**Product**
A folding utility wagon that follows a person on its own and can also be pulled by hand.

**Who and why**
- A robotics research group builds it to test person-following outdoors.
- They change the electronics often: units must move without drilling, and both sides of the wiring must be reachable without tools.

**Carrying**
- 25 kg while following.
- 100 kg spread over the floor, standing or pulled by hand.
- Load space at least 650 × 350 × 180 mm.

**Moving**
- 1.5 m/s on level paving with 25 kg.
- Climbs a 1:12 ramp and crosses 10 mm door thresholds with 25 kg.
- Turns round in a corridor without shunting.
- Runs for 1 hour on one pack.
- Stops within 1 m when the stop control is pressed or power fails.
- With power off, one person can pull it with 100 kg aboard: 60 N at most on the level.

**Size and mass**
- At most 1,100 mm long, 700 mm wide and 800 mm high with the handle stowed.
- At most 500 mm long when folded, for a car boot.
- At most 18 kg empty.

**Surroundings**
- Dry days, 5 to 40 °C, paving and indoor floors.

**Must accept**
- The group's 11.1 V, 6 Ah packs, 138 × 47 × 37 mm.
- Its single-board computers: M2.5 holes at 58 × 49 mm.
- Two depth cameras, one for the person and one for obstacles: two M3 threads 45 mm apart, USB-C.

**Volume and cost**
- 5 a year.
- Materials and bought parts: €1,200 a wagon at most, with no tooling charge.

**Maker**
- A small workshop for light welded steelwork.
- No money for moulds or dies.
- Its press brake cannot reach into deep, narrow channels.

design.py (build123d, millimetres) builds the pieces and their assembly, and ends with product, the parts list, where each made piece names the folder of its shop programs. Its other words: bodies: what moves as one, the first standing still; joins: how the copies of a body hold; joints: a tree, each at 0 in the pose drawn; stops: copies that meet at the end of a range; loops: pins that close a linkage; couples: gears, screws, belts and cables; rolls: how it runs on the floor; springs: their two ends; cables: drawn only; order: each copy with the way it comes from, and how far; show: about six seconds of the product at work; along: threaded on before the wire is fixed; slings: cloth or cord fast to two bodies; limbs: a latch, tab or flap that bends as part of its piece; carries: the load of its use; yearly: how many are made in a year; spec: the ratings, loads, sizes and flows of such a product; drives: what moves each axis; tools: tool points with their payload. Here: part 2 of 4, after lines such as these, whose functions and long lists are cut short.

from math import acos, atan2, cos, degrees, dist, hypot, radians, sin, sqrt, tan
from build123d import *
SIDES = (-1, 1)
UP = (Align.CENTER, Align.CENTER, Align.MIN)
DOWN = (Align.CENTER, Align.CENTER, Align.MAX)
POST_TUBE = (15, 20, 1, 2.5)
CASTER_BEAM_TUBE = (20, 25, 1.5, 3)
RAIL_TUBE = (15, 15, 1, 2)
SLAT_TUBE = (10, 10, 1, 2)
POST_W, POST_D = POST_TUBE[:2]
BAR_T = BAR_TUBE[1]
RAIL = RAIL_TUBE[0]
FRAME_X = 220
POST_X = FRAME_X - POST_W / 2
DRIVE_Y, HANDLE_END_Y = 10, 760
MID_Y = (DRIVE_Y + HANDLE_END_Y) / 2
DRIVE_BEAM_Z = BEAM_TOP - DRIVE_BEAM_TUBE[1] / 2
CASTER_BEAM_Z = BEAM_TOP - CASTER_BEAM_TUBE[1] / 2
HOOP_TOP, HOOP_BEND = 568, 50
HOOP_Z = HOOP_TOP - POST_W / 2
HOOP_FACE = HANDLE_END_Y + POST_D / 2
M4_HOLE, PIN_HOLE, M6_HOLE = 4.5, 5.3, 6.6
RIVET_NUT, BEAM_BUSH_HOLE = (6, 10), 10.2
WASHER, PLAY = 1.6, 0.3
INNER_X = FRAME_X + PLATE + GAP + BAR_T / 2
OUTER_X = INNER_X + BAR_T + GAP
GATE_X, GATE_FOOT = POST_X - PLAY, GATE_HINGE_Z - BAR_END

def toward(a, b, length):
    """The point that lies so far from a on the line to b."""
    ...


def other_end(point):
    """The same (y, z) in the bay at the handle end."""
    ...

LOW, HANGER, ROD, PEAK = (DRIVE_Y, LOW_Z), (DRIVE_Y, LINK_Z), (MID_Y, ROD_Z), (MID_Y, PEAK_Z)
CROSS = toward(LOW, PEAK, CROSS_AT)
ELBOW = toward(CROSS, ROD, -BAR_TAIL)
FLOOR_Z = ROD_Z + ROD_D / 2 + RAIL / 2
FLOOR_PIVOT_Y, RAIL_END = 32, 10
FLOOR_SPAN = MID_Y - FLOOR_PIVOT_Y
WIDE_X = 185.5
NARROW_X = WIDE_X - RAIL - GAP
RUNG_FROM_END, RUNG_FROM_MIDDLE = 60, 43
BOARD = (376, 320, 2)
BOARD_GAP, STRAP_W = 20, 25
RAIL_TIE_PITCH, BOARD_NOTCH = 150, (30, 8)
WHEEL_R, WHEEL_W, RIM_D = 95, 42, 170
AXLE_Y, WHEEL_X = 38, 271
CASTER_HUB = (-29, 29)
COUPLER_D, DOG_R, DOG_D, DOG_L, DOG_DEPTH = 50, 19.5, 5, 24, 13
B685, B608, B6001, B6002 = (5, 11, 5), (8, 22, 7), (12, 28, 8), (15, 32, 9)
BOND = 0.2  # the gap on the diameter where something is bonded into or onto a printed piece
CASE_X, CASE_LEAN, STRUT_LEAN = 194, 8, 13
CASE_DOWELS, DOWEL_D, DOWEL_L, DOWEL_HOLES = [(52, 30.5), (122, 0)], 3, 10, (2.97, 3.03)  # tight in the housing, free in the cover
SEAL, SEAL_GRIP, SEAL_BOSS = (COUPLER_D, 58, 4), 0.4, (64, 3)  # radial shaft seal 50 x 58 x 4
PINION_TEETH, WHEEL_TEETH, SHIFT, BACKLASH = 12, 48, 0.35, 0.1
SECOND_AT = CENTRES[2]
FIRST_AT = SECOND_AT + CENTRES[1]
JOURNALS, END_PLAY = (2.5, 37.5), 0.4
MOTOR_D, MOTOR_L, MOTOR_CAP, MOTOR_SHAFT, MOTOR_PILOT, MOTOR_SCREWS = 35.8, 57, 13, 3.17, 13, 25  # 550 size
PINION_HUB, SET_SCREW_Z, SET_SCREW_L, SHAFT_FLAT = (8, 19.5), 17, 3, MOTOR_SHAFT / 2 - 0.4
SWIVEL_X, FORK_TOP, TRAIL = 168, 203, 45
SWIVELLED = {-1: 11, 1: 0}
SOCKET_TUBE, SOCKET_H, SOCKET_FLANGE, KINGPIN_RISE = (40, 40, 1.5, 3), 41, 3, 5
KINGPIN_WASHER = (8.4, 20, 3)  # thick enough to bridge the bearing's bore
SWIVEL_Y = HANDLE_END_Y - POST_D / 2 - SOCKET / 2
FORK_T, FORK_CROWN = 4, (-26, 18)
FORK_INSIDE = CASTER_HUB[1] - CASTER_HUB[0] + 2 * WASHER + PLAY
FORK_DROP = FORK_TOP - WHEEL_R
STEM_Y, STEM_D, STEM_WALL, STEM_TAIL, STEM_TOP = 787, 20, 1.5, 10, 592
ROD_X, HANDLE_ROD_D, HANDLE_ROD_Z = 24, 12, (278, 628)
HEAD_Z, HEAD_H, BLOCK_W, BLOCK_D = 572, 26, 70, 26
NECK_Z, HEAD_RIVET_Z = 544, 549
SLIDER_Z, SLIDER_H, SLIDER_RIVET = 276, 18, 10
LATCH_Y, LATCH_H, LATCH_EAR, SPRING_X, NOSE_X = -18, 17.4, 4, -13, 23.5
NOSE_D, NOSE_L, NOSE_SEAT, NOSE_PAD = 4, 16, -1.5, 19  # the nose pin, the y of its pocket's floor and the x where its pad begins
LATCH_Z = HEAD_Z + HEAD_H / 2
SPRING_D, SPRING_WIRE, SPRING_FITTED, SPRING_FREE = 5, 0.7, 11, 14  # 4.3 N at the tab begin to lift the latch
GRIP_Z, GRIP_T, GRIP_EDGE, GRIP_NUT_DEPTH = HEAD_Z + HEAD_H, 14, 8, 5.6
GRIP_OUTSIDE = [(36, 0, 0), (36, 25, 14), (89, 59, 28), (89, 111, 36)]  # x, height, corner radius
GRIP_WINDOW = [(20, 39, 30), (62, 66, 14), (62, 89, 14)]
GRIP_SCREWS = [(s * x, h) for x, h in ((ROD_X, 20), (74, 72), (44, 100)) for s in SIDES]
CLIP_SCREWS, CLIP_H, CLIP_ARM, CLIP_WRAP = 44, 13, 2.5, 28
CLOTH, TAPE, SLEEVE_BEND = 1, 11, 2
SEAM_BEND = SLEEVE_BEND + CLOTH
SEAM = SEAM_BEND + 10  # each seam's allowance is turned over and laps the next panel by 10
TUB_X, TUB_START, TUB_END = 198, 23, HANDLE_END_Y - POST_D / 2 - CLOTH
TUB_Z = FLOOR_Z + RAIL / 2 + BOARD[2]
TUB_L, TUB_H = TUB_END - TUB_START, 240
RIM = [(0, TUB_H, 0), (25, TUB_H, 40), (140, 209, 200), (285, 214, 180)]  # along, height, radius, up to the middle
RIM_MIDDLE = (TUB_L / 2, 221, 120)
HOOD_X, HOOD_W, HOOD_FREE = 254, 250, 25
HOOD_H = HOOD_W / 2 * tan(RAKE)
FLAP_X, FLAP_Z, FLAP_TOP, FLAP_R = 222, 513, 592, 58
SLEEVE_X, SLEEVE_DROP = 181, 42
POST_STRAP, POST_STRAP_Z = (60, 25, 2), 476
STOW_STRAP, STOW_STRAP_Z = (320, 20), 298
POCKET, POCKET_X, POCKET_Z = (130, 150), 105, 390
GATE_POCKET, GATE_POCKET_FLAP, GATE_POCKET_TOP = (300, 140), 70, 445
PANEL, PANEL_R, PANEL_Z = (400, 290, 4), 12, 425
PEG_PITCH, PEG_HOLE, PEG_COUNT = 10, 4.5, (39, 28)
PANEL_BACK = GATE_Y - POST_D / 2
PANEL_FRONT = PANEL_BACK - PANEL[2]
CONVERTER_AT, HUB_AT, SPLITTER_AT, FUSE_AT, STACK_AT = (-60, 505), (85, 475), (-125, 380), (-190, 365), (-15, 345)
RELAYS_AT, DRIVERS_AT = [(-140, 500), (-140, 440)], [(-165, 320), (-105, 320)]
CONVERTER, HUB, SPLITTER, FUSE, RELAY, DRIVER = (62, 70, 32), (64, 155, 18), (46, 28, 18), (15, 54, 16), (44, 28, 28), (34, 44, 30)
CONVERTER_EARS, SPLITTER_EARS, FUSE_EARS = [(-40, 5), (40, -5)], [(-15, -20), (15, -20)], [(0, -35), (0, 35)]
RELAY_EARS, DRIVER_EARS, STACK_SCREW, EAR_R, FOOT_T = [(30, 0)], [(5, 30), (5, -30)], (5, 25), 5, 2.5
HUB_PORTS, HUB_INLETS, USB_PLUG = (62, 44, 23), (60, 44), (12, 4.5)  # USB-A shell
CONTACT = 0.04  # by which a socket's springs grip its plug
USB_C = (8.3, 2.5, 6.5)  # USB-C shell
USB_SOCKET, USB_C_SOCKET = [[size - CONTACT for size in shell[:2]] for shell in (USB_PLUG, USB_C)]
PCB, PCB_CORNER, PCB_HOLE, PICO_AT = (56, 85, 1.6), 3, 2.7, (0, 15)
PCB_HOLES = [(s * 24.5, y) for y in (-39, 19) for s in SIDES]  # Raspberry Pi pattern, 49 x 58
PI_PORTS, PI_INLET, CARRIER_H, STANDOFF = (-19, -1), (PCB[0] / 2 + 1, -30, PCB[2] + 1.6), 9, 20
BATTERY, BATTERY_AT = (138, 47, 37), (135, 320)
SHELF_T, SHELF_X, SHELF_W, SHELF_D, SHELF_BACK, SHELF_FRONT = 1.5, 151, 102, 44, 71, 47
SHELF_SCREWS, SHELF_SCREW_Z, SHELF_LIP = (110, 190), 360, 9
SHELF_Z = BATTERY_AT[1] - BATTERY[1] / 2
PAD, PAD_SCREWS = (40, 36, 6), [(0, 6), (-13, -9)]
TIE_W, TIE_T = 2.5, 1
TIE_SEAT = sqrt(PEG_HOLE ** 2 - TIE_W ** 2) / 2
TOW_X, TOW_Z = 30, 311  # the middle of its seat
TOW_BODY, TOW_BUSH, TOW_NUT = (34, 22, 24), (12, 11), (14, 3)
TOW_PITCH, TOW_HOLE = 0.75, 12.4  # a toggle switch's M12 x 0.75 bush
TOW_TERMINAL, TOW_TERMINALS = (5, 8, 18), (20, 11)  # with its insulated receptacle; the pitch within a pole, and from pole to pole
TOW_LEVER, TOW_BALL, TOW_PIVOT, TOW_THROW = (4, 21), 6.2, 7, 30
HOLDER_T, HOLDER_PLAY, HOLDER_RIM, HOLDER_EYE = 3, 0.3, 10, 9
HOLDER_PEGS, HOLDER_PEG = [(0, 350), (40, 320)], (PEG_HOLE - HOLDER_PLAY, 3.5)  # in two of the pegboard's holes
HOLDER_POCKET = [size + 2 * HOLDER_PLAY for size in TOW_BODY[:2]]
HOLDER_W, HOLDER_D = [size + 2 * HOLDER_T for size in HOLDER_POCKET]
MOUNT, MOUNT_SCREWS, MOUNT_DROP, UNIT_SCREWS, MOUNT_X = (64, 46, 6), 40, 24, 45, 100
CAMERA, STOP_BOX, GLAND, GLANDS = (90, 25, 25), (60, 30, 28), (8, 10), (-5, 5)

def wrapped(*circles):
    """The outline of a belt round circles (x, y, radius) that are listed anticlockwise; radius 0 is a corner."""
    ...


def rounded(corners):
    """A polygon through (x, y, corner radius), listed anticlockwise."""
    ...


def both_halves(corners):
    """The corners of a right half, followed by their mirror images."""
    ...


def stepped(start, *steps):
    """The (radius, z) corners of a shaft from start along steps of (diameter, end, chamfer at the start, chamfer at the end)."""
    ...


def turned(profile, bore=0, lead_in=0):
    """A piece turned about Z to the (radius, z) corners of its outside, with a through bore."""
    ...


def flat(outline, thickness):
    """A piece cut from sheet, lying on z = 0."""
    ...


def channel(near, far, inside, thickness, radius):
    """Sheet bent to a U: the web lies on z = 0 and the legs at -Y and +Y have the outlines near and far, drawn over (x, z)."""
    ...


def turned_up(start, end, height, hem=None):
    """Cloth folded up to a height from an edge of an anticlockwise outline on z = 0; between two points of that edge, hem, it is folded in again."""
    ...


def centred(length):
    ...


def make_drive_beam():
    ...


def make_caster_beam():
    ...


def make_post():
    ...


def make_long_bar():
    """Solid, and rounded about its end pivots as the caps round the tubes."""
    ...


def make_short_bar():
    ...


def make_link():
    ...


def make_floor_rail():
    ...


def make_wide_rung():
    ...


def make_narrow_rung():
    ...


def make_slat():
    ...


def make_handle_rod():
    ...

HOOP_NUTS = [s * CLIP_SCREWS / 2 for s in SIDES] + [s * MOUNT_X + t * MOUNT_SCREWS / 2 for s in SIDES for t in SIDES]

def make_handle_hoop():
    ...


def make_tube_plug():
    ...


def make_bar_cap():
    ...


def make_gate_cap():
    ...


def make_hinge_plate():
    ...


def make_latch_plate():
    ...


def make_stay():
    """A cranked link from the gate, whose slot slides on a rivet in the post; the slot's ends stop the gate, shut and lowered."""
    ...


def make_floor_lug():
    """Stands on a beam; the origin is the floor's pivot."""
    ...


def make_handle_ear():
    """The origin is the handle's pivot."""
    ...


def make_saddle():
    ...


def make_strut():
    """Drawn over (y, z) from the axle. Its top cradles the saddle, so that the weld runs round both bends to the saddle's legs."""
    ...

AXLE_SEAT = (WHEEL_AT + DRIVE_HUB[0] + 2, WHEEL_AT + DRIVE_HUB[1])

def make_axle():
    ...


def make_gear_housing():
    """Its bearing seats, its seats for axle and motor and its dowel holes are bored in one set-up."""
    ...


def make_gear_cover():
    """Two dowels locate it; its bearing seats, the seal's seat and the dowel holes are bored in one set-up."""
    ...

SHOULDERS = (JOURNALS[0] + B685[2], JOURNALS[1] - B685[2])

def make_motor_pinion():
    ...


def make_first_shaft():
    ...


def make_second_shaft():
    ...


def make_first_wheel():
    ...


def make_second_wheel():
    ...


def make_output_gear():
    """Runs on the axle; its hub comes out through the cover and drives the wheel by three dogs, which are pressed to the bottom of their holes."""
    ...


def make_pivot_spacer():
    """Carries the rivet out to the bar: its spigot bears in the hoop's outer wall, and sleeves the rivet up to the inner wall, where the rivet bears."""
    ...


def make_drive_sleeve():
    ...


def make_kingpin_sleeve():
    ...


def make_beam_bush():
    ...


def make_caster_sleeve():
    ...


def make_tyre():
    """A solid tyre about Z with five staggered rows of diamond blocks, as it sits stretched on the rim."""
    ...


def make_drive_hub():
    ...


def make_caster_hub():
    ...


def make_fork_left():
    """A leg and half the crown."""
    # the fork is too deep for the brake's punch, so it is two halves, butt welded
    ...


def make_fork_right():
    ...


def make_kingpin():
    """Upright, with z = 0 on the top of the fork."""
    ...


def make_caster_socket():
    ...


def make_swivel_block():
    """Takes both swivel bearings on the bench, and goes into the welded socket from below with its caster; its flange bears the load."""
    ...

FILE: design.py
# ---------------------------------------------------------------- handle

def make_handle_head():
    """Tops the stem and guides both rods; the origin is on the stem, under the block."""
    with BuildPart() as head:
        with BuildSketch():
            RectangleRounded(BLOCK_W, BLOCK_D, 6)
        extrude(amount=HEAD_H)
        Cylinder(BLOCK_D / 2, HEAD_Z - NECK_Z, align=DOWN)
        for z in (0, HEAD_H - LATCH_EAR):
            extrude(Pos(0, 0, z) * wrapped((0, LATCH_Y, 5), (8, 1 - BLOCK_D / 2, 0), (-8, 1 - BLOCK_D / 2, 0)), LATCH_EAR)
        with Locations((0, 0, NECK_Z - HEAD_Z)):
            Cylinder(STEM_D / 2 + 0.1, STEM_TOP - NECK_Z, align=UP, mode=Mode.SUBTRACT)
            Cone(STEM_D / 2 + 0.6, STEM_D / 2 + 0.1, 0.5, align=UP, mode=Mode.SUBTRACT)
        with GridLocations(2 * ROD_X, 0, 2, 1):
            Hole(HANDLE_ROD_D / 2 + 0.25)
            Cone(HANDLE_ROD_D / 2 + 0.75, HANDLE_ROD_D / 2 + 0.25, 0.5, align=UP, mode=Mode.SUBTRACT)
        with Locations((0, LATCH_Y)):
            Hole(3.2 / 2)
        with Locations(Plane.XZ.offset(BLOCK_D / 2)):
            with Locations((0, HEAD_RIVET_Z - HEAD_Z)):
                Hole(4.2 / 2)
            with Locations((SPRING_X, HEAD_H / 2)):
                Cylinder(SPRING_D / 2 + 0.5, 5, align=DOWN, mode=Mode.SUBTRACT)
        # the slot's top and bottom bear the latch's nose, close to the rod
        with BuildSketch(Plane.XZ):
            with Locations((ROD_X, HEAD_H / 2)):
                SlotOverall(7.4, 4.6)
        extrude(amount=BLOCK_D / 2, mode=Mode.SUBTRACT)
    return head.part


def make_latch():
    """A rocker on the head: the spring lifts its tail and holds its nose pin in the rod. The origin is its pivot."""
    head = -BLOCK_D / 2 - LATCH_Y
    with BuildPart() as latch:
        with BuildSketch():
            add(rounded([(-17, -4, 1.5), (42, -4, 6), (42, 16, 2), (37, 16, 2), (37, head, 0), (NOSE_PAD, head, 0), (NOSE_PAD, 2, 0), (-17, 2, 0)]))
            Circle(4)
            Circle(3.3 / 2, mode=Mode.SUBTRACT)
        extrude(amount=LATCH_H / 2, both=True)
        with Locations(Plane((NOSE_X, NOSE_SEAT, 0), z_dir=(0, 1, 0))):
            Cylinder((NOSE_D + BOND) / 2, NOSE_L, align=UP, mode=Mode.SUBTRACT)
        with Locations(Plane((SPRING_X, 2, 0), z_dir=(0, 1, 0))):
            Cylinder(SPRING_D / 2 + 0.5, 3, align=DOWN, mode=Mode.SUBTRACT)
    return latch.part


def make_latch_spring():
    return turned(stepped(0, (SPRING_D, SPRING_FITTED, 0, 0)), SPRING_D - 2 * SPRING_WIRE)


def make_slider():
    """Holds the rods' feet and runs on the stem."""
    with BuildPart() as slider:
        with BuildSketch():
            RectangleRounded(BLOCK_W, BLOCK_D, 6)
        extrude(amount=SLIDER_H)
        Hole(STEM_D / 2 + 0.3)
        Cone(STEM_D / 2 + 0.8, STEM_D / 2 + 0.3, 0.5, align=UP, mode=Mode.SUBTRACT)
        with Locations(*[(s * ROD_X, 0, SLIDER_H) for s in SIDES]):
            Cylinder(HANDLE_ROD_D / 2 + 0.1, SLIDER_Z + SLIDER_H - HANDLE_ROD_Z[0], align=DOWN, mode=Mode.SUBTRACT)
            Cone(HANDLE_ROD_D / 2 + 0.1, HANDLE_ROD_D / 2 + 0.6, 0.5, align=DOWN, mode=Mode.SUBTRACT)
        with Locations(Plane.XZ):
            with Locations(*[(s * ROD_X, SLIDER_RIVET) for s in SIDES]):
                Hole(4.2 / 2)
    return slider.part


def grip_half():
    """One shell of the loop grip: it lies on its parting face, with the neck's foot at the origin and the loop toward +Y."""
    outside, window = rounded(both_halves(GRIP_OUTSIDE)), rounded(both_halves(GRIP_WINDOW))
    wall, sockets = 2.5, HANDLE_ROD_Z[1] - GRIP_Z
    with BuildPart() as half:
        extrude(outside - window, GRIP_T)
        fillet([edge for edge in half.faces().sort_by(Axis.Z)[-1].edges() if edge.center().Y > 1], GRIP_EDGE)
        # ridges between the fingers
        with Locations(*[(x, GRIP_WINDOW[-1][1] + 9) for x in (-22, 0, 22)]):
            Sphere(11)
        split(bisect_by=Plane.XY, keep=Keep.TOP)
        with BuildSketch() as room:
            add(offset(outside, -2 * wall, mode=Mode.PRIVATE))
            add(offset(window, 2 * wall, mode=Mode.PRIVATE), mode=Mode.SUBTRACT)
            with Locations(*GRIP_SCREWS):
                Circle(6.5, mode=Mode.SUBTRACT)
            with Locations(*[(s * ROD_X, sockets / 2) for s in SIDES]):
                Rectangle(HANDLE_ROD_D + 2 * wall, sockets + 2 * wall, mode=Mode.SUBTRACT)
        extrude(room.sketch, GRIP_T - wall - 0.5, dir=(0, 0, 1), mode=Mode.SUBTRACT)
        with Locations(*[Plane((s * ROD_X, 0, 0), z_dir=(0, 1, 0)) for s in SIDES]):
            Cylinder(HANDLE_ROD_D / 2 + 0.1, sockets, align=UP, mode=Mode.SUBTRACT)
        with Locations(*GRIP_SCREWS):
            Hole(4.3 / 2)
    return half.part


def make_grip_front():
    with BuildPart() as front:
        add(grip_half())
        with Locations(*[(*at, GRIP_T) for at in GRIP_SCREWS]):
            Cylinder(8.4 / 2, 2.5, align=DOWN, mode=Mode.SUBTRACT)
    return front.part


def make_grip_back():
    with BuildPart() as back:
        add(grip_half())
        with BuildSketch(Plane.XY.offset(GRIP_T)):
            with Locations(*GRIP_SCREWS):
                RegularPolygon(7.2 / 2, 6, major_radius=False)
        extrude(amount=-GRIP_NUT_DEPTH, mode=Mode.SUBTRACT)
    return back.part


def make_handle_clip():
    """Two arms snap round the head's neck, whose axis is the origin; each gives 1.5 mm, and a pull of 13 N frees it."""
    neck, base = BLOCK_D / 2, HOOP_FACE + CLOTH - STEM_Y
    with BuildPart() as clip:
        with BuildSketch():
            Circle(neck + CLIP_ARM)
            with Locations((0, base + CLIP_ARM / 2)):
                Rectangle(CLIP_SCREWS + 14, CLIP_ARM)
            Circle(neck, mode=Mode.SUBTRACT)
            Polygon((0, 0), *both_halves([(2 * neck, 2 * neck * tan(radians(CLIP_WRAP))), (2 * neck, 2 * neck)]), align=None, mode=Mode.SUBTRACT)
        extrude(amount=CLIP_H / 2, both=True)
        with Locations(Plane.XZ):
            with GridLocations(CLIP_SCREWS, 0, 2, 1):
                Hole(M4_HOLE / 2)
    return clip.part


# ---------------------------------------------------------------- tub
# The side's pieces are drawn along the wagon from the tub's lower corner at the drive end.

def side_outline(drop=0, inset=0):
    half = [(max(along, inset), height - drop, radius) for along, height, radius in RIM]
    along, height, radius = RIM_MIDDLE
    return rounded([(inset, 0, 0), (TUB_L - inset, 0, 0), *[(TUB_L - x, z, r) for x, z, r in half], (along, height - drop, radius), *reversed(half)])


def strip(length, width, thickness=CLOTH):
    with BuildPart() as piece:
        Box(length, width, thickness, align=UP)
    return piece.part


def folded_cloth(outline, edges, height, hems=(None,) * 4):
    """A panel on z = 0 with some of its edges turned up."""
    with BuildPart() as cloth:
        extrude(outline, CLOTH, dir=(0, 0, 1))
        for (start, end), hem in zip(edges, hems):
            add(turned_up(start, end, height, hem))
    return cloth.part


SIDE_SEAMS = [((SEAM_BEND, TUB_H - TAPE), (SEAM_BEND, SEAM)), ((TUB_L - SEAM_BEND, SEAM), (TUB_L - SEAM_BEND, TUB_H - TAPE))]


def make_tub_side():
    """Both ends are turned in and sewn to the end panels."""
    return folded_cloth(side_outline(inset=SEAM_BEND), SIDE_SEAMS, SEAM)


def make_rim_tape():
    return flat(side_outline() - side_outline(TAPE), CLOTH)


def make_bottom_tape():
    return strip(TUB_L, TAPE)


def make_corner_tape():
    return strip(TAPE, TUB_H - 2 * TAPE)


FLOOR_CORNERS = both_halves([(TUB_X - SEAM_BEND, SEAM_BEND - TUB_L / 2), (TUB_X - SEAM_BEND, TUB_L / 2 - SEAM_BEND)])
FLOOR_SEAMS = list(zip(FLOOR_CORNERS, FLOOR_CORNERS[1:] + FLOOR_CORNERS[:1]))


def make_tub_floor():
    """One cloth from end to end; its four edges are turned up and sewn to the walls."""
    return folded_cloth(rounded([(*corner, 0) for corner in FLOOR_CORNERS]), FLOOR_SEAMS, SEAM)


def make_fold_tab():
    """Lies beside the floor's hinge; a pull on it folds the wagon."""
    return strip(140, 25)


def floor_strap_side():
    return rounded(both_halves([(STRAP_W / 2, 0, 0), (STRAP_W / 2, SLAT_TUBE[1] + CLOTH, 0)]))


def make_floor_strap():
    """A hook-and-loop tab under a floor board that closes round a slat."""
    return channel(floor_strap_side(), floor_strap_side(), SLAT_TUBE[0], CLOTH, SLAT_TUBE[3])


def make_floor_board():
    with BuildPart() as board:
        with BuildSketch():
            RectangleRounded(*BOARD[:2], 10)
            # room for the ties round the floor rails
            with GridLocations(BOARD[0], RAIL_TIE_PITCH, 2, 2):
                RectangleRounded(2 * BOARD_NOTCH[0], BOARD_NOTCH[1], 2, mode=Mode.SUBTRACT)
        extrude(amount=BOARD[2])
    return board.part


def flap_outline(inset=0):
    return rounded(both_halves([(FLAP_X - inset, FLAP_Z - TUB_Z, 0), (FLAP_X - inset, FLAP_TOP - TUB_Z - inset, FLAP_R - inset)]))


def make_gate_panel():
    with BuildPart() as panel:
        with BuildSketch():
            Rectangle(2 * (TUB_X + CLOTH), FLAP_Z - TUB_Z, align=(Align.CENTER, Align.MIN))
            add(flap_outline())
        extrude(amount=CLOTH)
    return panel.part


def make_flap_tape():
    return flat(flap_outline() - flap_outline(TAPE - 2), CLOTH)


def make_post_strap():
    """Doubled webbing that hangs a corner of the tub on its post; the origin is its screw."""
    length, width, thickness = POST_STRAP
    with BuildPart() as strap:
        with Locations(((POST_W - length) / 2, 0)):
            Box(*POST_STRAP, align=UP)
        Hole(M4_HOLE / 2)
    return strap.part


def make_stow_strap():
    """Hook-and-loop tape, sewn into the handle end's right corner. It keeps the folded wagon shut, round the right post and back onto itself; else it lies on the end panel."""
    return strip(*STOW_STRAP)


def make_pocket():
    return strip(*POCKET)


def make_pocket_tape():
    return strip(POCKET[0], TAPE)


def make_gate_pocket():
    return strip(*GATE_POCKET)


def pocket_flap_outline(inset=0):
    """Drawn down from its seam."""
    return rounded(both_halves([(GATE_POCKET[0] / 2 - inset, 0, 0), (GATE_POCKET[0] / 2 - inset, GATE_POCKET_FLAP - inset, 25 - inset)]))


def make_pocket_flap():
    return flat(pocket_flap_outline(), CLOTH)


def make_pocket_flap_tape():
    return flat(pocket_flap_outline() - pocket_flap_outline(TAPE - 2), CLOTH)


def handle_panel_sides():
    """The wall inside the hoop and the flap outside it, drawn down from the top of the fold."""
    top = [(SLEEVE_X, 0, 0), (SLEEVE_X, 5, 0), (TUB_X + CLOTH, SLEEVE_DROP, 0)]
    wall = rounded(both_halves(top + [(TUB_X + CLOTH, HOOP_TOP + CLOTH - TUB_Z, 0)]))
    with BuildSketch() as flap:
        add(rounded(both_halves(top)))
        with Locations(*[(x, POST_W / 2 + CLOTH) for x in HOOP_NUTS]):
            Circle(M4_HOLE / 2, mode=Mode.SUBTRACT)
    return flap.sketch, wall


def make_handle_panel():
    return channel(*handle_panel_sides(), POST_D, CLOTH, SLEEVE_BEND)


def sleeve_tape_side():
    edge = [(0, 0, 0), (0, 5 + CLOTH, 0), (TUB_X - CLOTH - SLEEVE_X, SLEEVE_DROP + CLOTH, 0)]
    return rounded(edge + [(x - TAPE, z, 0) for x, z, _ in reversed(edge)])


def make_sleeve_tape():
    return channel(sleeve_tape_side(), sleeve_tape_side(), POST_D + 2 * CLOTH, CLOTH, SLEEVE_BEND + CLOTH)


HOOD_DEPTH = HOOD_X - TUB_X
HOOD_GABLE = both_halves([(HOOD_W / 2, 0), toward((0, HOOD_H), (HOOD_W / 2, 0), 1)])
HOOD_SLOPES = [HOOD_GABLE[:2], HOOD_GABLE[2:]]
HOOD_HEMS = [(HOOD_GABLE[0], toward(HOOD_GABLE[1], HOOD_GABLE[0], HOOD_FREE)), (toward(*HOOD_GABLE[2:], HOOD_FREE), HOOD_GABLE[3])]


def make_hood():
    """The pocket over a top pivot: a gable on z = 0 whose two roofs reach back to the tub, where they are turned in and sewn on."""
    return folded_cloth(rounded([(*corner, 0) for corner in HOOD_GABLE]), HOOD_SLOPES, HOOD_DEPTH, HOOD_HEMS)


# ---------------------------------------------------------------- pegboard and mounts
# What hangs on the pegboard is drawn as seen from the front, standing on z = 0.

def make_pegboard():
    hole = Solid.make_cylinder(PEG_HOLE / 2, PANEL[2] + 2, Plane.XY.offset(-1))
    with BuildPart() as board:
        with BuildSketch():
            RectangleRounded(*PANEL[:2], PANEL_R)
        extrude(amount=PANEL[2])
        with GridLocations(PEG_PITCH, PEG_PITCH, *PEG_COUNT):
            add(hole, mode=Mode.SUBTRACT, clean=False)
    return board.part


SHELF_END = BATTERY_AT[0] + BATTERY[0] / 2 + 0.5 - SHELF_X
SHELF_PLATE = (SHELF_W / 2 - SHELF_FRONT, SHELF_W / 2)
PAD_AT = (sum(SHELF_PLATE) / 2, SHELF_T + BATTERY[1] / 2)


def shelf_sides():
    """The bracket's front plate and back wall, drawn up from its underside."""
    with BuildSketch() as front:
        add(rounded([(SHELF_PLATE[0], 0, 0), (SHELF_PLATE[1], 0, 0), (SHELF_PLATE[1], SHELF_FRONT, 3), (SHELF_PLATE[0], SHELF_FRONT, 3)]))
        with Locations(*[(PAD_AT[0] + x, PAD_AT[1] + z) for x, z in PAD_SCREWS]):
            Circle(2.5 / 2, mode=Mode.SUBTRACT)
    with BuildSketch() as back:
        add(rounded(both_halves([(SHELF_W / 2, 0, 0), (SHELF_W / 2, SHELF_BACK + SHELF_T, 3)])))
        with Locations(*[(x - SHELF_X, SHELF_SCREW_Z - SHELF_Z + SHELF_T) for x in SHELF_SCREWS]):
            Circle(PEG_HOLE / 2, mode=Mode.SUBTRACT)
    return front.sketch, back.sketch


SHELF_STOP = (SHELF_D - 8, SHELF_LIP)


def make_battery_bracket():
    """A shelf with a back wall, a short front plate and a low lip; the pack slides in from the right, over the lip, and its tie holds it down behind it."""
    with BuildPart() as bracket:
        add(channel(*shelf_sides(), SHELF_D, SHELF_T, SHELF_T))
        Box(SHELF_W, SHELF_D - 2 * SHELF_T, SHELF_T, align=UP)
        with BuildSketch(Plane.XZ):
            add(rounded([(0, 0, 0), (SHELF_END + SHELF_T, 0, 2 * SHELF_T), (SHELF_END + SHELF_T, SHELF_STOP[1], 0),
                         (SHELF_END, SHELF_STOP[1], 0), (SHELF_END, SHELF_T, SHELF_T), (0, SHELF_T, 0)]))
        extrude(amount=SHELF_STOP[0] / 2, both=True)
    return bracket.part


def make_battery_pad():
    with BuildPart() as pad:
        Box(*PAD, align=UP)
        chamfer(pad.faces().sort_by(Axis.Z)[0].edges(), 2)
        with Locations(*PAD_SCREWS):
            Hole(1.7 / 2)
    return pad.part


def both_ways(offset):
    return [(s * offset[0], s * offset[1]) for s in SIDES]


def make_board_carrier():
    """Only its four posts and the heads of its two screws stand above the base; those leave 3.4 mm under the computer."""
    with BuildPart() as carrier:
        with BuildSketch():
            RectangleRounded(PCB[0] + 2, PCB[1] + 2, 4)
            RectangleRounded(36, 30, 4, mode=Mode.SUBTRACT)
        extrude(amount=FOOT_T)
        with Locations(*PCB_HOLES):
            Cylinder(3.8, CARRIER_H, align=UP)
        with Locations(*both_ways(STACK_SCREW)):
            Hole(M4_HOLE / 2)
        with Locations(*[(*at, CARRIER_H) for at in PCB_HOLES]):
            Hole(3.5 / 2, 7.5)
    return carrier.part


def make_switch_holder():
    """Two pegs locate it and the board carrier's screws hold it; its pocket keeps the tow switch from turning. The origin is the switch's seat."""
    screws = [(STACK_AT[0] + x - TOW_X, STACK_AT[1] + z - TOW_Z) for x, z in both_ways(STACK_SCREW)]
    peg = turned(stepped(0, (*HOLDER_PEG, 0, 0.8)))
    with BuildPart() as holder:
        with Locations((0, 0, -HOLDER_T)):
            Box(HOLDER_W, HOLDER_D, HOLDER_T + HOLDER_RIM, align=UP)
        fillet(holder.edges().filter_by(Axis.Z).group_by(Axis.Y)[-1], HOLDER_T)
        Box(*HOLDER_POCKET, HOLDER_RIM, align=UP, mode=Mode.SUBTRACT)
        chamfer(holder.faces().sort_by(Axis.Z)[-1].inner_wires()[0].edges().sort_by(Axis.Y)[1:], 1)
        CounterSinkHole(TOW_HOLE / 2, TOW_HOLE / 2 + 0.5, counter_sink_angle=90)
        with BuildSketch(Plane.XZ.offset(HOLDER_D / 2)):
            add(wrapped((-HOLDER_W / 2, -HOLDER_T, 0), (HOLDER_W / 2, -HOLDER_T, 0), (HOLDER_W / 2, HOLDER_RIM, 0), *[(*at, HOLDER_EYE) for at in screws[::-1]]))
            with Locations(*screws):
                Circle(M4_HOLE / 2, mode=Mode.SUBTRACT)
        extrude(amount=-HOLDER_T)
        with Locations(*[(x - TOW_X, -HOLDER_D / 2, z - TOW_Z) for x, z in HOLDER_PEGS]):
            add(peg, rotation=(90, 0, 0))
    return holder.part


def make_controller_board():
    with BuildPart() as board:
        with BuildSketch():
            RectangleRounded(*PCB[:2], PCB_CORNER)
            with Locations(*PCB_HOLES):
                Circle(PCB_HOLE / 2, mode=Mode.SUBTRACT)
        extrude(amount=PCB[2])
    return board.part


def make_sensor_mount():
    """Screws to a tube at the origin and carries a camera or the stop button below it."""
    with BuildPart() as mount:
        with BuildSketch():
            with Locations((0, 8 - MOUNT[1] / 2)):
                RectangleRounded(*MOUNT[:2], 5)
        extrude(amount=MOUNT[2])
        with GridLocations(MOUNT_SCREWS, 0, 2, 1):
            Hole(M4_HOLE / 2)
        with Locations(*[Plane((s * UNIT_SCREWS / 2, -MOUNT_DROP, 0), z_dir=(0, 0, -1)) for s in SIDES]):
            CounterBoreHole(3.4 / 2, 3.2, 3)
    return mount.part


# ---------------------------------------------------------------- bought units

def tapped(piece, places, diameter, depth):
    """A unit with tapped holes in its underside."""
    with BuildPart() as unit:
        add(piece)
        with Locations(*places):
            Cylinder(diameter / 2, depth, align=UP, mode=Mode.SUBTRACT)
    return unit.part


def with_ears(piece, size, holes):
    """A unit with a flat ear from its nearest side out to each of its mounting holes."""
    with BuildPart() as unit:
        add(piece)
        for x, y in holes:
            root = (x * (abs(x) < size[0] / 2), y * (abs(y) < size[1] / 2))
            extrude(wrapped((*root, EAR_R), (x, y, EAR_R)), FOOT_T, dir=(0, 0, 1))
        with Locations(*holes):
            Hole(M4_HOLE / 2)
    return unit.part


def case(size, corner, edge):
    with BuildPart() as box:
        with BuildSketch():
            RectangleRounded(*size[:2], corner)
        extrude(amount=size[2])
        fillet(box.faces().sort_by(Axis.Z)[-1].edges(), edge)
    return box.part


MOTOR_HOLES = [(0, s * MOTOR_SCREWS / 2) for s in SIDES]


def make_motor():
    """The can, with its face on z = 0 and the Hall encoder's cap behind."""
    with BuildPart() as motor:
        add(turned(stepped(-MOTOR_L - MOTOR_CAP, (MOTOR_D - 8, -MOTOR_L, 2, 0), (MOTOR_D, 0, 1, 1), (MOTOR_PILOT, 4, 0, 0.5))))
        with Locations((0, 0, -7)):
            Cylinder(13, MOTOR_L - 12, align=DOWN, mode=Mode.SUBTRACT)
        with Locations((0, 0, 4)):
            Cylinder(MOTOR_SHAFT / 2 + 0.03, MOTOR_L + 9, align=DOWN, mode=Mode.SUBTRACT)
        with Locations(*MOTOR_HOLES):
            Cylinder(1.5, 6, align=DOWN, mode=Mode.SUBTRACT)
    return motor.part


def make_motor_rotor():
    with BuildPart() as rotor:
        add(turned(stepped(-MOTOR_L - 4, (MOTOR_SHAFT, 5.2 - MOTOR_L, 0, 0), (14, 16 - MOTOR_L, 0, 0),
                           (25, -7.2, 1, 1), (MOTOR_SHAFT, PINION_HUB[1] + 0.5, 0, 0.3))))
        with Locations((SHAFT_FLAT, 0, SET_SCREW_Z)):
            Box(MOTOR_SHAFT, MOTOR_SHAFT, 8, align=(Align.MIN, Align.CENTER, Align.CENTER), mode=Mode.SUBTRACT)
    return rotor.part


def make_shaft_seal():
    """Stands on z = 0 with its lip toward the grease."""
    bore, outside, width = SEAL
    lip, case_r = (bore - SEAL_GRIP) / 2, outside / 2
    with BuildPart() as seal:
        with BuildSketch(Plane.XZ):
            Polygon((case_r - 1, 0), (case_r, 0), (case_r, width), (lip + 1, width), (lip, 1.2), (lip + 0.6, 0.4), (lip + 1.4, 0.4),
                    (lip + 1.8, width - 1), (case_r - 1, width - 1), align=None)
        revolve(axis=Axis.Z)
    return seal.part


def make_gate_pin():
    """A quick-release pin; the sprung ball in its tip, which keeps it in, is undrawn."""
    return turned(stepped(-22, (5, 0, 0.8, 0), (10, 1.5, 0, 0), (6, 4.5, 0, 0), (11, 7, 0.5, 1)))


def make_converter():
    width, height, depth = CONVERTER
    with BuildPart() as converter:
        add(case(CONVERTER, 4, 1))
        with Locations((0, 0, depth)):
            with GridLocations(0, 7, 1, 9):
                Box(width, 4, 9, align=DOWN, mode=Mode.SUBTRACT)
            with Locations((-16, 24.5), (14, 24.5), (0, 10.5), (0, -17.5), (-16, -24.5), (14, -24.5)):
                Box(7, 4, 6, align=DOWN, mode=Mode.SUBTRACT)
        with Locations(*[(s * width / 2, y, 4) for s in SIDES for y in (-28, -21, -14, 14, 21, 28)]):
            Box(5, 4, depth, align=UP, mode=Mode.SUBTRACT)
    return with_ears(converter.part, CONVERTER, CONVERTER_EARS)


def make_usb_hub():
    with BuildPart() as hub:
        add(case(HUB, 3, 2))
        with Locations(*[(HUB[0] / 2, y, HUB[2] / 2) for y in (*HUB_PORTS, 2, -19, -40, -61)], (-HUB[0] / 2, HUB_INLETS[1], HUB[2] / 2)):
            Box(20, *USB_SOCKET, mode=Mode.SUBTRACT)
        with Locations((-HUB[0] / 2, HUB_INLETS[0], HUB[2] / 2)):
            Cylinder((5.5 - CONTACT) / 2, 20, rotation=(0, 90, 0), mode=Mode.SUBTRACT)
        # power button
        with Locations((-20, -62, HUB[2])):
            Cylinder(4, 1.2)
    return hub.part


def make_usb_plug():
    """The shell points to -X from the origin."""
    with BuildPart() as plug:
        Box(10, *USB_PLUG, align=(Align.MAX, Align.CENTER, Align.CENTER))
        for x, width, height in ((0, 15, 8), (20, 14, 8), (32, 6, 6)):
            with BuildSketch(Plane.YZ.offset(x)):
                RectangleRounded(width, height, 2)
        loft(ruled=True)
    return plug.part


USB_C_BODY = 25

def make_usb_c_plug():
    """The shell points to -X from the origin."""
    with BuildPart() as plug:
        Box(USB_C[2], *USB_C[:2], align=(Align.MAX, Align.CENTER, Align.CENTER))
        for x, width, height in ((0, 12, 6.5), (17, 12, 6.5), (USB_C_BODY, 5.5, 5.5)):
            with BuildSketch(Plane.YZ.offset(x)):
                RectangleRounded(width, height, 2)
        loft(ruled=True)
    return plug.part


def make_balance_plug():
    """A four-pole JST XH housing on the pack's balance lead, which enters along Y."""
    with BuildPart() as plug:
        Box(12.3, 7.5, 4.8)
        with Locations((0, 0, 2.4)):
            with GridLocations(7.5, 0, 2, 1):
                Box(1, 7.5, 1.6)
        Cylinder(1.3, 7.5, rotation=(90, 0, 0), mode=Mode.SUBTRACT)
    return plug.part


def make_ferrite():
    return turned(stepped(-11, (12, 11, 1.5, 1.5)), 3.4)


def make_power_plug():
    """A 5.5 x 2.1 barrel with screw terminals."""
    with BuildPart() as plug:
        with BuildSketch(Plane.YZ):
            Circle(5.5 / 2)
        extrude(amount=-10)
        with BuildSketch(Plane.YZ):
            Circle(5.5)
        extrude(amount=18)
        with Locations((25, 0, 0)):
            Box(14, 13, 13)
        with Locations(*[(25, s * 2.8, 6.5) for s in SIDES]):
            Cylinder(1.8, 4, mode=Mode.SUBTRACT)
    return plug.part


def make_relay():
    with BuildPart() as relay:
        add(case(RELAY, 2, 1))
        with Locations((-RELAY[0] / 2, 0, 0)):
            Box(14, 24, 18, align=UP)
        with Locations(*[(-RELAY[0] / 2 - 7, y, 9) for y in (-8, 0, 8)]):
            Box(8, 5, 8)
    return with_ears(relay.part, RELAY, RELAY_EARS)


def make_tow_switch():
    """The body stands on z = 0, with its bush below and two terminals for each pole on top; the spring that snaps the lever over centre is undrawn."""
    with BuildPart() as switch:
        add(case(TOW_BODY, 2, 1))
        add(turned(stepped(-TOW_BUSH[1], (TOW_BUSH[0], 0, 0.5, 0)), TOW_BALL + 0.1))
        with Locations((0, 0, TOW_BODY[2])):
            with GridLocations(*TOW_TERMINALS, 2, 2):
                Box(*TOW_TERMINAL, align=UP)
    return switch.part


def make_tow_lever():
    """Points to -Z from its ball."""
    neck, length = TOW_LEVER
    with BuildPart() as lever:
        add(turned([(neck / 2, -length), (TOW_BALL / 2, 1.5 - length), (neck / 2, -length / 3), (neck / 2, 0)]))
        Sphere(TOW_BALL / 2)
    return lever.part


def make_switch_nut():
    with BuildPart() as nut:
        with BuildSketch():
            RegularPolygon(TOW_NUT[0] / 2, 6, major_radius=False)
        extrude(amount=TOW_NUT[1])
        Hole(TOW_BUSH[0] / 2)
    return nut.part


def make_motor_driver():
    width, height, depth = DRIVER
    with BuildPart() as driver:
        add(case(DRIVER, 2, 1))
        with Locations((0, -height / 2, depth)):
            Box(width, 30, 20, mode=Mode.SUBTRACT)
        with Locations((0, 8, depth)):
            Box(width - 8, 18, 2, mode=Mode.SUBTRACT)
    return with_ears(driver.part, DRIVER, DRIVER_EARS)


def make_fuse_holder():
    with BuildPart() as holder:
        add(case((*FUSE[:2], 9), 3, 1))
        add(case((FUSE[0] - 2, 42, FUSE[2]), 2, 1.5))
    return with_ears(holder.part, FUSE, FUSE_EARS)


XT60, XT60_NOSE = (8, 15.5), (6, 13.5)
XT60_SOCKET = [size - CONTACT for size in XT60_NOSE]
SPLITTER_INLET, SPLITTER_OUTLETS, XT60_PITCH = (5, 5), (-8.5, 0, 8.5), 7.2


def make_splitter():
    width, height, depth = SPLITTER
    with BuildPart() as splitter:
        add(case(SPLITTER, 1.5, 0.8))
        with Locations((3, height / 2, 0)):
            Box(22, 16, 10, align=UP)
            with Locations((0, 11, 0)):
                Box(34, 8, depth - 2, align=UP)
        with Locations((-12, 0, depth)):
            with GridLocations(0, 7, 1, 3):
                Box(16, 1.5, 2, mode=Mode.SUBTRACT)
        with Locations((*SPLITTER_INLET, depth)):
            Box(*XT60_SOCKET, 7, align=DOWN, mode=Mode.SUBTRACT)
        with Locations(*[(-width / 2, y, depth / 2) for y in SPLITTER_OUTLETS]):
            Box(7, *XT60_SOCKET, align=(Align.MIN, Align.CENTER, Align.CENTER), mode=Mode.SUBTRACT)
    return with_ears(splitter.part, SPLITTER, SPLITTER_EARS)


def make_xt60_plug():
    with BuildPart() as plug:
        add(case((*XT60, 20), 2, 1))
        Box(*XT60_NOSE, 7, align=DOWN)
    return plug.part


def make_xt90_pair():
    """Plug and socket, mated along X, with a way for each lead."""
    with BuildPart() as pair:
        for x, height in ((-26, 14), (-15, 21), (15, 21), (26, 14)):
            with BuildSketch(Plane.YZ.offset(x)):
                RectangleRounded(height, 11, 3)
        loft(ruled=True)
        with BuildSketch(Plane.YZ):
            with GridLocations(6, 0, 2, 1):
                Circle(4.6 / 2)
        extrude(amount=26, both=True, mode=Mode.SUBTRACT)
    return pair.part


def make_motor_connector():
    return turned(stepped(-24, (8, -14, 1, 0), (12, -3, 2, 0), (15, 5, 1, 1), (12, 14, 0, 2), (8, 24, 0, 1)), 5.4)


def make_battery():
    with BuildPart() as battery:
        Box(*BATTERY, align=UP)
        fillet(battery.edges(), 3)
    return battery.part


def make_computer():
    """A Raspberry Pi, with its USB and network sockets toward +Y."""
    with BuildPart() as computer:
        add(make_controller_board())
        with Locations(*[(x, PCB[1] / 2 - 7, PCB[2]) for x in (*PI_PORTS, 17.5)]):
            Box(14.5, 18, 15, align=UP)
        with Locations(*[(x, PCB[1] / 2 + 2, PCB[2] + 10) for x in PI_PORTS]):
            Box(USB_SOCKET[0], 20, USB_SOCKET[1], mode=Mode.SUBTRACT)
        with Locations((0, -12, PCB[2])):
            Box(15, 15, 7, align=UP)
        with Locations((-24.5, -10, PCB[2])):
            Box(5, 50, 8.5, align=UP)
        with Locations(*[(24.5, y, PCB[2]) for y in (-16, -3)]):
            Box(7, 8, 3, align=UP)
        with Locations(PI_INLET):
            Box(7.5, 9, 3.2, align=(Align.MAX, Align.CENTER, Align.CENTER))
            Box(2 * USB_C[2], *USB_C_SOCKET, mode=Mode.SUBTRACT)
    return computer.part


UNIT_HOLES = [(s * UNIT_SCREWS / 2, 0) for s in SIDES]


def make_depth_camera():
    with BuildPart() as camera:
        with BuildSketch():
            SlotOverall(*CAMERA[:2])
        extrude(amount=CAMERA[2])
        fillet(camera.faces().sort_by(Axis.Z)[-1].edges(), 2)
        with Locations(*[(x, 0, CAMERA[2]) for x in (-32, -17, 12, 33)]):
            Cone(3, 5, 1.5, align=DOWN, mode=Mode.SUBTRACT)
        with Locations((-CAMERA[0] / 2, 0, CAMERA[2] / 2)):
            Box(2 * USB_C[2], *USB_C_SOCKET, mode=Mode.SUBTRACT)
    return tapped(camera.part, UNIT_HOLES, 3, 6.5)


def make_stop_box():
    """With a gland for each of its two leads."""
    with BuildPart() as box:
        add(case(STOP_BOX, 3, 2))
        with BuildSketch(Plane.YZ.offset(STOP_BOX[0] / 2)):
            with Locations(*[(y, STOP_BOX[2] / 2) for y in GLANDS]):
                RegularPolygon(GLAND[0] / 2, 6, major_radius=False, rotation=30)
        extrude(amount=GLAND[1])
    return tapped(box.part, UNIT_HOLES, 3, 6.5)


def make_stop_button():
    return turned(stepped(0, (18, 8, 0, 0), (30, 18, 1, 3)))


def make_cable_tie(start, end, reach, width, radius):
    """A tie drawn tight round the pegboard from start to end, and round a thing that stands out by reach; y = 0 is the board's front."""
    corners = [(s * (width / 2 - radius), reach - radius if reach > 0 else reach + radius, radius) for s in SIDES]
    front, back = [(end, 0, 0), (start, 0, 0)], [(start, -PANEL[2], 0), (end, -PANEL[2], 0)]
    loop = back + front[:1] + corners[::-1] + front[1:] if reach > 0 else front + back[:1] + corners + back[1:]
    with BuildPart() as tie:
        with BuildSketch():
            add(wrapped(*[(x, y, r + TIE_T) for x, y, r in loop]))
            add(wrapped(*loop), mode=Mode.SUBTRACT)
        extrude(amount=TIE_W / 2, both=True)
        with Locations((0, max(reach, 0) + 2.2)):
            Box(4.5, 4, 4.5)
    return tie.part


def make_lead_tie(size, leads):
    """A tie drawn tight round a tube about Z, and round 4 mm leads that lie on its +X face at these y; its head is at -Y."""
    width, height, _, radius = size
    x, y = width / 2 - radius, height / 2 - radius
    loop = [(-x, -y, radius), (x, -y, radius), *[(width / 2 + 2, at, 2) for at in leads], (x, y, radius), (-x, y, radius)]
    with BuildPart() as tie:
        with BuildSketch():
            add(wrapped(*[(a, b, r + TIE_T) for a, b, r in loop]))
            add(wrapped(*loop), mode=Mode.SUBTRACT)
        extrude(amount=TIE_W / 2, both=True)
        with Locations((0, -height / 2 - 2.2)):
            Box(4.5, 4, 4.5)
    return tie.part


# ---------------------------------------------------------------- standard parts

PAN_HEADS = {2.5: (5, 2.1), 3: (5.6, 2.4), 4: (8, 3.1), 6: (12, 4.6), 2.2: (4.2, 1.8), 4.2: (8, 3.5)}
BUTTON_HEADS = {8: (14, 4.4)}
NUTS = {3: (5.5, 2.4, 4), 4: (7, 3.2, 5), 6: (10, 5.2, 7), 8: (13, 6.8, 9.2), 10: (16, 8.4, 11.4)}


def make_pan_screw(d, length, tapping=False):
    head, height = PAN_HEADS[d]
    tip = (0.1 * d, 0.8 * d) if tapping else (0.38 * d, 0.12 * d)
    with BuildPart() as screw:
        add(turned([(tip[0], -length), (d / 2, tip[1] - length), (d / 2, 0), (head / 2, 0), (head / 2, height / 2), (0.3 * head, height)]))
        with Locations((0, 0, height)):
            for turn in (0, 90):
                Box(0.5 * head, 0.12 * head, height / 2, rotation=(0, 0, turn), align=DOWN, mode=Mode.SUBTRACT)
    return screw.part


def hex_socket(piece, top, key):
    with BuildPart() as screw:
        add(piece)
        with BuildSketch(Plane.XY.offset(top)):
            RegularPolygon(key / 2, 6, major_radius=False)
        extrude(amount=-key / 2, mode=Mode.SUBTRACT)
    return screw.part


def make_button_screw(d, length):
    head, height = BUTTON_HEADS[d]
    return hex_socket(turned([(d / 2 - 0.6, -length), (d / 2, 0.6 - length), (d / 2, 0), (head / 2, 0), (0.45 * head, 0.4 * height), (0.4 * d, height)]),
                      height, 0.6 * d)


def make_set_screw():
    return hex_socket(turned(stepped(-SET_SCREW_L, (2.5, 0, 0.3, 0.2))), 0, 1.3)


def make_lock_nut(d):
    flats, height, overall = NUTS[d]
    with BuildPart() as nut:
        with BuildSketch():
            RegularPolygon(flats / 2, 6, major_radius=False)
        extrude(amount=height)
        with Locations((0, 0, height)):
            Cone(0.47 * flats, 0.4 * flats, overall - height, align=UP)
        Hole(d / 2)
    return nut.part


def make_ring(bore, outside, thickness):
    return turned(stepped(0, (outside, thickness, 0, 0)), bore)


def make_rivet(d, grip):
    # those through tubes are semi-tubular, rolled over lightly so that the tube keeps its shape; they are drawn solid
    with BuildPart() as rivet:
        with BuildSketch(Plane.XZ):
            with BuildLine():
                Polyline((0.875 * d, 0), (d / 2, 0), (d / 2, -grip), (0.875 * d, -grip))
                TangentArc((0, 0.6 * d), (0.875 * d, 0), tangent=(1, 0))
                TangentArc((0, -grip - 0.6 * d), (0.875 * d, -grip), tangent=(1, 0))
                Line((0, 0.6 * d), (0, -grip - 0.6 * d))
            make_face()
        revolve(axis=Axis.Z)
    return rivet.part


def make_dowel(d, length):
    return turned(stepped(0, (d, length, d / 10, d / 10)))


def make_inner_ring(size):
    bore, outside, width = size
    return turned(stepped(0, (bore + 0.32 * (outside - bore), width, 0, 0)), bore, 0.2)


def make_outer_ring(size):
    """With the balls and seals, which stand back from the ring's faces."""
    bore, outside, width = size
    land = outside / 2 - 0.16 * (outside - bore)
    return turned([(land, 0.3), (land, 0), (outside / 2, 0), (outside / 2, width), (land, width), (land, width - 0.3)], bore + 0.32 * (outside - bore) + 0.2)


def make_rivet_nut(wall):
    """As set in a tube's wall: flush with its outside at z = 0, and bulged behind it."""
    d, length = RIVET_NUT
    return turned(stepped(-length, (d, -wall - 1.5, 0.3, 0), (d + 2, -wall, 0.7, 0), (d + 0.04, 0, 0, 0)), 4)  # M4


def make_insert():
    return turned(stepped(-5, (3.5, 0, 0, 0)), 2.5)


def make_standoff():
    with BuildPart() as standoff:
        with BuildSketch():
            RegularPolygon(2.5, 6, major_radius=False)
        extrude(amount=STANDOFF)
        Cylinder(1.25, 6, align=DOWN)
        with Locations((0, 0, STANDOFF)):
            Hole(1.25, 7)
    return standoff.part


# ---------------------------------------------------------------- places

def facing(origin, way, x_dir=None):
    """A place whose Z points along way."""
    return Plane(origin, x_dir=x_dir, z_dir=way).location


def beside(x, point, to=None):
    """A place in the side view at (y, z): its Z is the wagon's X, and its X points to a second (y, z) or along Y."""
    return facing((x, *point), (1, 0, 0), (0, to[0] - point[0], to[1] - point[1]) if to else (0, 1, 0))


def outward(s, x, point):
    """A place at (y, z) on side s, x from the middle, whose Z points out of that side."""
    return facing((s * x, *point), (s, 0, 0), (0, 1, 0))


def plate_on(s, x, point, thickness):
    """The place of a plate on side s whose inner face is x from the middle."""
    return beside(s * (x + thickness / 2) - thickness / 2, point)


def leg(s, along=0, z=0, across=0):
    """A place in the gear case of side s."""
    return facing((s * CASE_X, AXLE_Y, WHEEL_R), (s, 0, 0), (0, sin(radians(CASE_LEAN)), cos(radians(CASE_LEAN)))) * Pos(along, across, z)


def caster(s):
    """The place of a fork, swivelled as it stands."""
    turn = radians(SWIVELLED[s])
    return facing((s * SWIVEL_X, SWIVEL_Y, FORK_TOP), (0, 0, -1), (sin(turn), -cos(turn), 0))


def caster_pin(s, point, z=0):
    """A place on a pin across the fork at (trailing, down), whose Z points to the right."""
    return caster(s) * facing((point[0], -z, point[1]), (0, -1, 0), (1, 0, 0))


def on_panel(x, z, height=0):
    return facing((x, PANEL_FRONT - height, z), (0, -1, 0), (1, 0, 0))


def on_end(x, z, y, turn=0):
    """A place on the outside of the handle end."""
    return facing((x, y, z), (0, 1, 0), (-1, 0, 0)) * Rot(0, 0, turn)


OVER = Rot(180, 0, 0)
HALF_TOOTH = Rot(0, 0, 180 / WHEEL_TEETH)
CASTER_AXLE = (TRAIL, FORK_DROP)
SOCKET_Z = FORK_TOP + KINGPIN_RISE
FLOOR_PIVOT, FLOOR_HINGE = (FLOOR_PIVOT_Y, FLOOR_Z), (MID_Y, FLOOR_Z)
HANDLE_PIVOT = (STEM_Y, CASTER_BEAM_Z)
GATE_INSIDE, STAY_X = GATE_X - POST_W / 2, FRAME_X + PLAY


def bars(start, end, rear_x, front_x):
    """(x, start, end) of one kind of bar: left rear, left front, right rear, right front."""
    return [bar for s in SIDES for bar in ((s * rear_x, start, end), (s * front_x, other_end(start), other_end(end)))]


LONG_BARS, SHORT_BARS, LINKS = bars(LOW, PEAK, INNER_X, OUTER_X), bars(ROD, ELBOW, OUTER_X, INNER_X), bars(HANGER, ELBOW, INNER_X, OUTER_X)
BAR_PIVOTS = (CROSS, ELBOW, PEAK, other_end(CROSS), other_end(ELBOW))
BAR_FACE, BETWEEN_BARS = OUTER_X + BAR_T / 2 + PLAY, INNER_X + BAR_T / 2 + PLAY / 2
POST_GRIP, HOOP_GRIP, BAR_GRIP, LUG_GRIP, HINGE_GRIP = 29, 41, 22.5, 20.5, 32.5
GATE_GRIP, STAY_GRIP = 17, 17.5
RAIL_FACE = FRAME_X - POST_W
LADDERS = [(WIDE_X, FLOOR_PIVOT, 1), (NARROW_X, other_end(FLOOR_PIVOT), -1)]
RUNGS = [[pivot[0] + way * d for d in (RUNG_FROM_END, FLOOR_SPAN - RUNG_FROM_MIDDLE)] for _, pivot, way in LADDERS]
BOARDS_Y = [MID_Y + s * (BOARD_GAP + BOARD[1] / 2) for s in SIDES]
RAIL_TIES = [[y + s * RAIL_TIE_PITCH / 2 for s in SIDES] for y in BOARDS_Y]
SOCKETS = [facing((s * SWIVEL_X, SWIVEL_Y, SOCKET_Z), (0, 0, 1), (-s, 0, 0)) for s in SIDES]
POST_STRAPS = [facing((s * POST_X, DRIVE_Y + POST_D / 2, POST_STRAP_Z), (0, 1, 0), (s, 0, 0)) for s in SIDES]
HEAD = Pos(0, STEM_Y, HEAD_Z)
LATCH = Pos(0, STEM_Y + LATCH_Y, LATCH_Z)
GRIP = facing((0, STEM_Y, GRIP_Z), (0, -1, 0), (1, 0, 0))
MOUNTS = [on_end(MOUNT_X, HOOP_Z, HOOP_FACE + CLOTH), on_end(MOUNT_X, CASTER_BEAM_Z, HOOP_FACE, 180), on_end(-MOUNT_X, HOOP_Z, HOOP_FACE + CLOTH)]
ON_MOUNT = Pos(0, -MOUNT_DROP, MOUNT[2])
CAMERAS = [MOUNTS[0] * ON_MOUNT, MOUNTS[1] * ON_MOUNT * Rot(0, 0, 180)]
CAMERA_PLUGS = [place * Pos(-CAMERA[0] / 2, 0, CAMERA[2] / 2) * Rot(0, 0, 180) for place in CAMERAS]
MODULES_AT = [(CONVERTER_AT, CONVERTER_EARS), (SPLITTER_AT, SPLITTER_EARS), (FUSE_AT, FUSE_EARS),
              *[(at, RELAY_EARS) for at in RELAYS_AT], *[(at, DRIVER_EARS) for at in DRIVERS_AT]]
MODULE_SCREWS = [(x + dx, z + dz) for (x, z), ears in MODULES_AT for dx, dz in ears]
STACK, USB_HUB, POWER_SPLIT = on_panel(*STACK_AT), on_panel(*HUB_AT, HUB[2] / 2), on_panel(*SPLITTER_AT)
COMPUTER_TOP = CARRIER_H + PCB[2]
BOARD_TOP = COMPUTER_TOP + STANDOFF + PCB[2]
SHELF_Y = PANEL_FRONT - SHELF_T - SHELF_D / 2
BATTERY_PAD = on_panel(SHELF_X + PAD_AT[0], BATTERY_AT[1], SHELF_T + SHELF_D - PAD[2])
BATTERY_FACE = SHELF_T + 0.5 + BATTERY[2]
TOP_TIE = (PANEL_Z + PANEL[1] / 2 - 2 * PEG_PITCH + TIE_SEAT - HOOP_Z, PANEL_Z + PANEL[1] / 2 - HOOP_Z, -PANEL[2] - POST_D, POST_W, POST_TUBE[3])
BAR_TIE = (*centred(2 * PEG_PITCH - 2 * TIE_SEAT), -PANEL[2] - RAIL, RAIL, RAIL_TUBE[3])
HUB_TIE = (*centred(7 * PEG_PITCH - 2 * TIE_SEAT), HUB[2], HUB[0], 2)
BATTERY_TIE = (*centred(6 * PEG_PITCH - 2 * TIE_SEAT), BATTERY_FACE, BATTERY[1], 3)
UPRIGHT = Rot(90, 0, 0) * Rot(0, 90, 0)
MAIN_PLUG, BALANCE_PLUG = on_panel(-8, 338, 63) * Rot(0, 0, 12), on_panel(82, 278, 52)
FERRITE = on_panel(30, 424, 26) * Rot(90, 0, 0)
COMPUTER_PLUG = STACK * Pos(0, 0, CARRIER_H) * Pos(*PI_INLET)
TOW_SWITCH = Pos(TOW_X, PANEL_BACK + HOLDER_D / 2, TOW_Z)
TOW_HINGE = TOW_SWITCH * Pos(0, 0, -TOW_PIVOT) * Rot(0, -TOW_THROW / 2, 0)
MOTOR_PLUGS = [facing((-62, 10, 188), (0.55, -0.4, 0.73)), facing((66, 20, 198), (-0.92, -0.25, 0.3))]

if __name__ == "__main__":
    # frame and linkages
    post, plug, cap, spacer = make_post(), make_tube_plug(), make_bar_cap(), make_pivot_spacer()
    long_bar, short_bar, link = make_long_bar(), make_short_bar(), make_link()
    hinge_plate, latch_plate, stay, gate_cap, gate_pin = make_hinge_plate(), make_latch_plate(), make_stay(), make_gate_cap(), make_gate_pin()
    lug, rail, slat, wide_rung, narrow_rung = make_floor_lug(), make_floor_rail(), make_slat(), make_wide_rung(), make_narrow_rung()
    ear, handle_rod, beam_bush = make_handle_ear(), make_handle_rod(), make_beam_bush()
    # legs and casters
    saddle, strut, axle, housing, cover = make_saddle(), make_strut(), make_axle(), make_gear_housing(), make_gear_cover()
    motor, rotor, pinion, output_gear = make_motor(), make_motor_rotor(), make_motor_pinion(), make_output_gear()
    first_shaft, second_shaft, first_wheel, second_wheel = make_first_shaft(), make_second_shaft(), make_first_wheel(), make_second_wheel()
    tyre, drive_hub, caster_hub, drive_sleeve, caster_sleeve = make_tyre(), make_drive_hub(), make_caster_hub(), make_drive_sleeve(), make_caster_sleeve()
    fork_left, fork_right, kingpin, kingpin_sleeve, socket = make_fork_left(), make_fork_right(), make_kingpin(), make_kingpin_sleeve(), make_caster_socket()
    swivel_block, seal = make_swivel_block(), make_shaft_seal()
    # tub
    floor_board, floor_strap, side = make_floor_board(), make_floor_strap(), make_tub_side()
    rim_tape, bottom_tape, corner_tape, flap_tape = make_rim_tape(), make_bottom_tape(), make_corner_tape(), make_flap_tape()
    sleeve_tape, post_strap, hood, pocket, pocket_tape = make_sleeve_tape(), make_post_strap(), make_hood(), make_pocket(), make_pocket_tape()
    # electrics
    mount, camera, relay, driver = make_sensor_mount(), make_depth_camera(), make_relay(), make_motor_driver()
    usb_plug, usb_c_plug, xt60_plug, motor_plug = make_usb_plug(), make_usb_c_plug(), make_xt60_plug(), make_motor_connector()
    rail_tie, hoop_tie = make_lead_tie(RAIL_TUBE, (-2, 2)), make_lead_tie((POST_D, POST_W, *POST_TUBE[2:]), (0,))
    top_tie, bar_tie, insert, standoff = make_cable_tie(*TOP_TIE), make_cable_tie(*BAR_TIE), make_insert(), make_standoff()
    # standard parts
    inner, outer = [{size: make(size) for size in (B685, B608, B6001, B6002)} for make in (make_inner_ring, make_outer_ring)]
    rivet = {(6, grip): make_rivet(6, grip) for grip in (POST_GRIP, HOOP_GRIP, BAR_GRIP, LUG_GRIP, HINGE_GRIP, GATE_GRIP)}
    rivet.update({size: make_rivet(*size) for size in ((5, STAY_GRIP), (4, BLOCK_D))})
    pan = {size: make_pan_screw(*size) for size in ((2.5, 6), (3, 8), (3, 35), (4, 10), (4, 12), (4, 16), (4, 25), (6, 40))}
    tapper = {size: make_pan_screw(*size, True) for size in ((2.2, 6.5), (4.2, 9.5), (4.2, 19))}
    axle_screw, caster_bolt = make_button_screw(8, 16), make_button_screw(8, 80)
    set_screw, dog, dowel = make_set_screw(), make_dowel(DOG_D, DOG_L), make_dowel(DOWEL_D, DOWEL_L)
    rivet_nut, beam_rivet_nut = make_rivet_nut(POST_TUBE[2]), make_rivet_nut(CASTER_BEAM_TUBE[2])
    lock_nut = {d: make_lock_nut(d) for d in NUTS}
    washer6, nylon8, washer8, washer10 = make_ring(6.4, 12, WASHER), make_ring(8.4, 16, WASHER), make_ring(8.4, 16, WASHER), make_ring(10.5, 20, 2)
    large_washer, thick_washer, washer4 = make_ring(8.4, 24, 2), make_ring(*KINGPIN_WASHER), make_ring(4.3, 9, 0.8)
    rod_end_washer = make_ring(4.3, 12, 1)

    shaft_bearings = [leg(s, along, z) for s in SIDES for z in (JOURNALS[0], SHOULDERS[1]) for along in (FIRST_AT, SECOND_AT)]
    wheel_bearings = [leg(s, 0, z) for s in SIDES for z in (AXLE_SEAT[0], AXLE_SEAT[1] - B6001[2])]
    swivel_bearings = [Pos(s * SWIVEL_X, SWIVEL_Y, SOCKET_Z + z) for s in SIDES for z in (0, SOCKET_H - B6002[2])]
    caster_bearings = [caster_pin(s, CASTER_AXLE, z) for s in SIDES for z in (CASTER_HUB[0], CASTER_HUB[1] - B608[2])]
    tub_corner, fork_face = (TUB_START, TUB_Z), FORK_INSIDE / 2 + FORK_T
    assembly = Compound(children=[
        Pos(0, DRIVE_Y, DRIVE_BEAM_Z) * make_drive_beam(),  # Drive beam-1
        *[facing((s * POST_X, DRIVE_Y, 0), (0, s, 0), (0, 0, 1)) * post for s in SIDES],  # Post
        Pos(0, HANDLE_END_Y, CASTER_BEAM_Z) * make_caster_beam(),  # Caster beam-1
        Pos(0, HANDLE_END_Y, 0) * make_handle_hoop(),  # Handle hoop-1
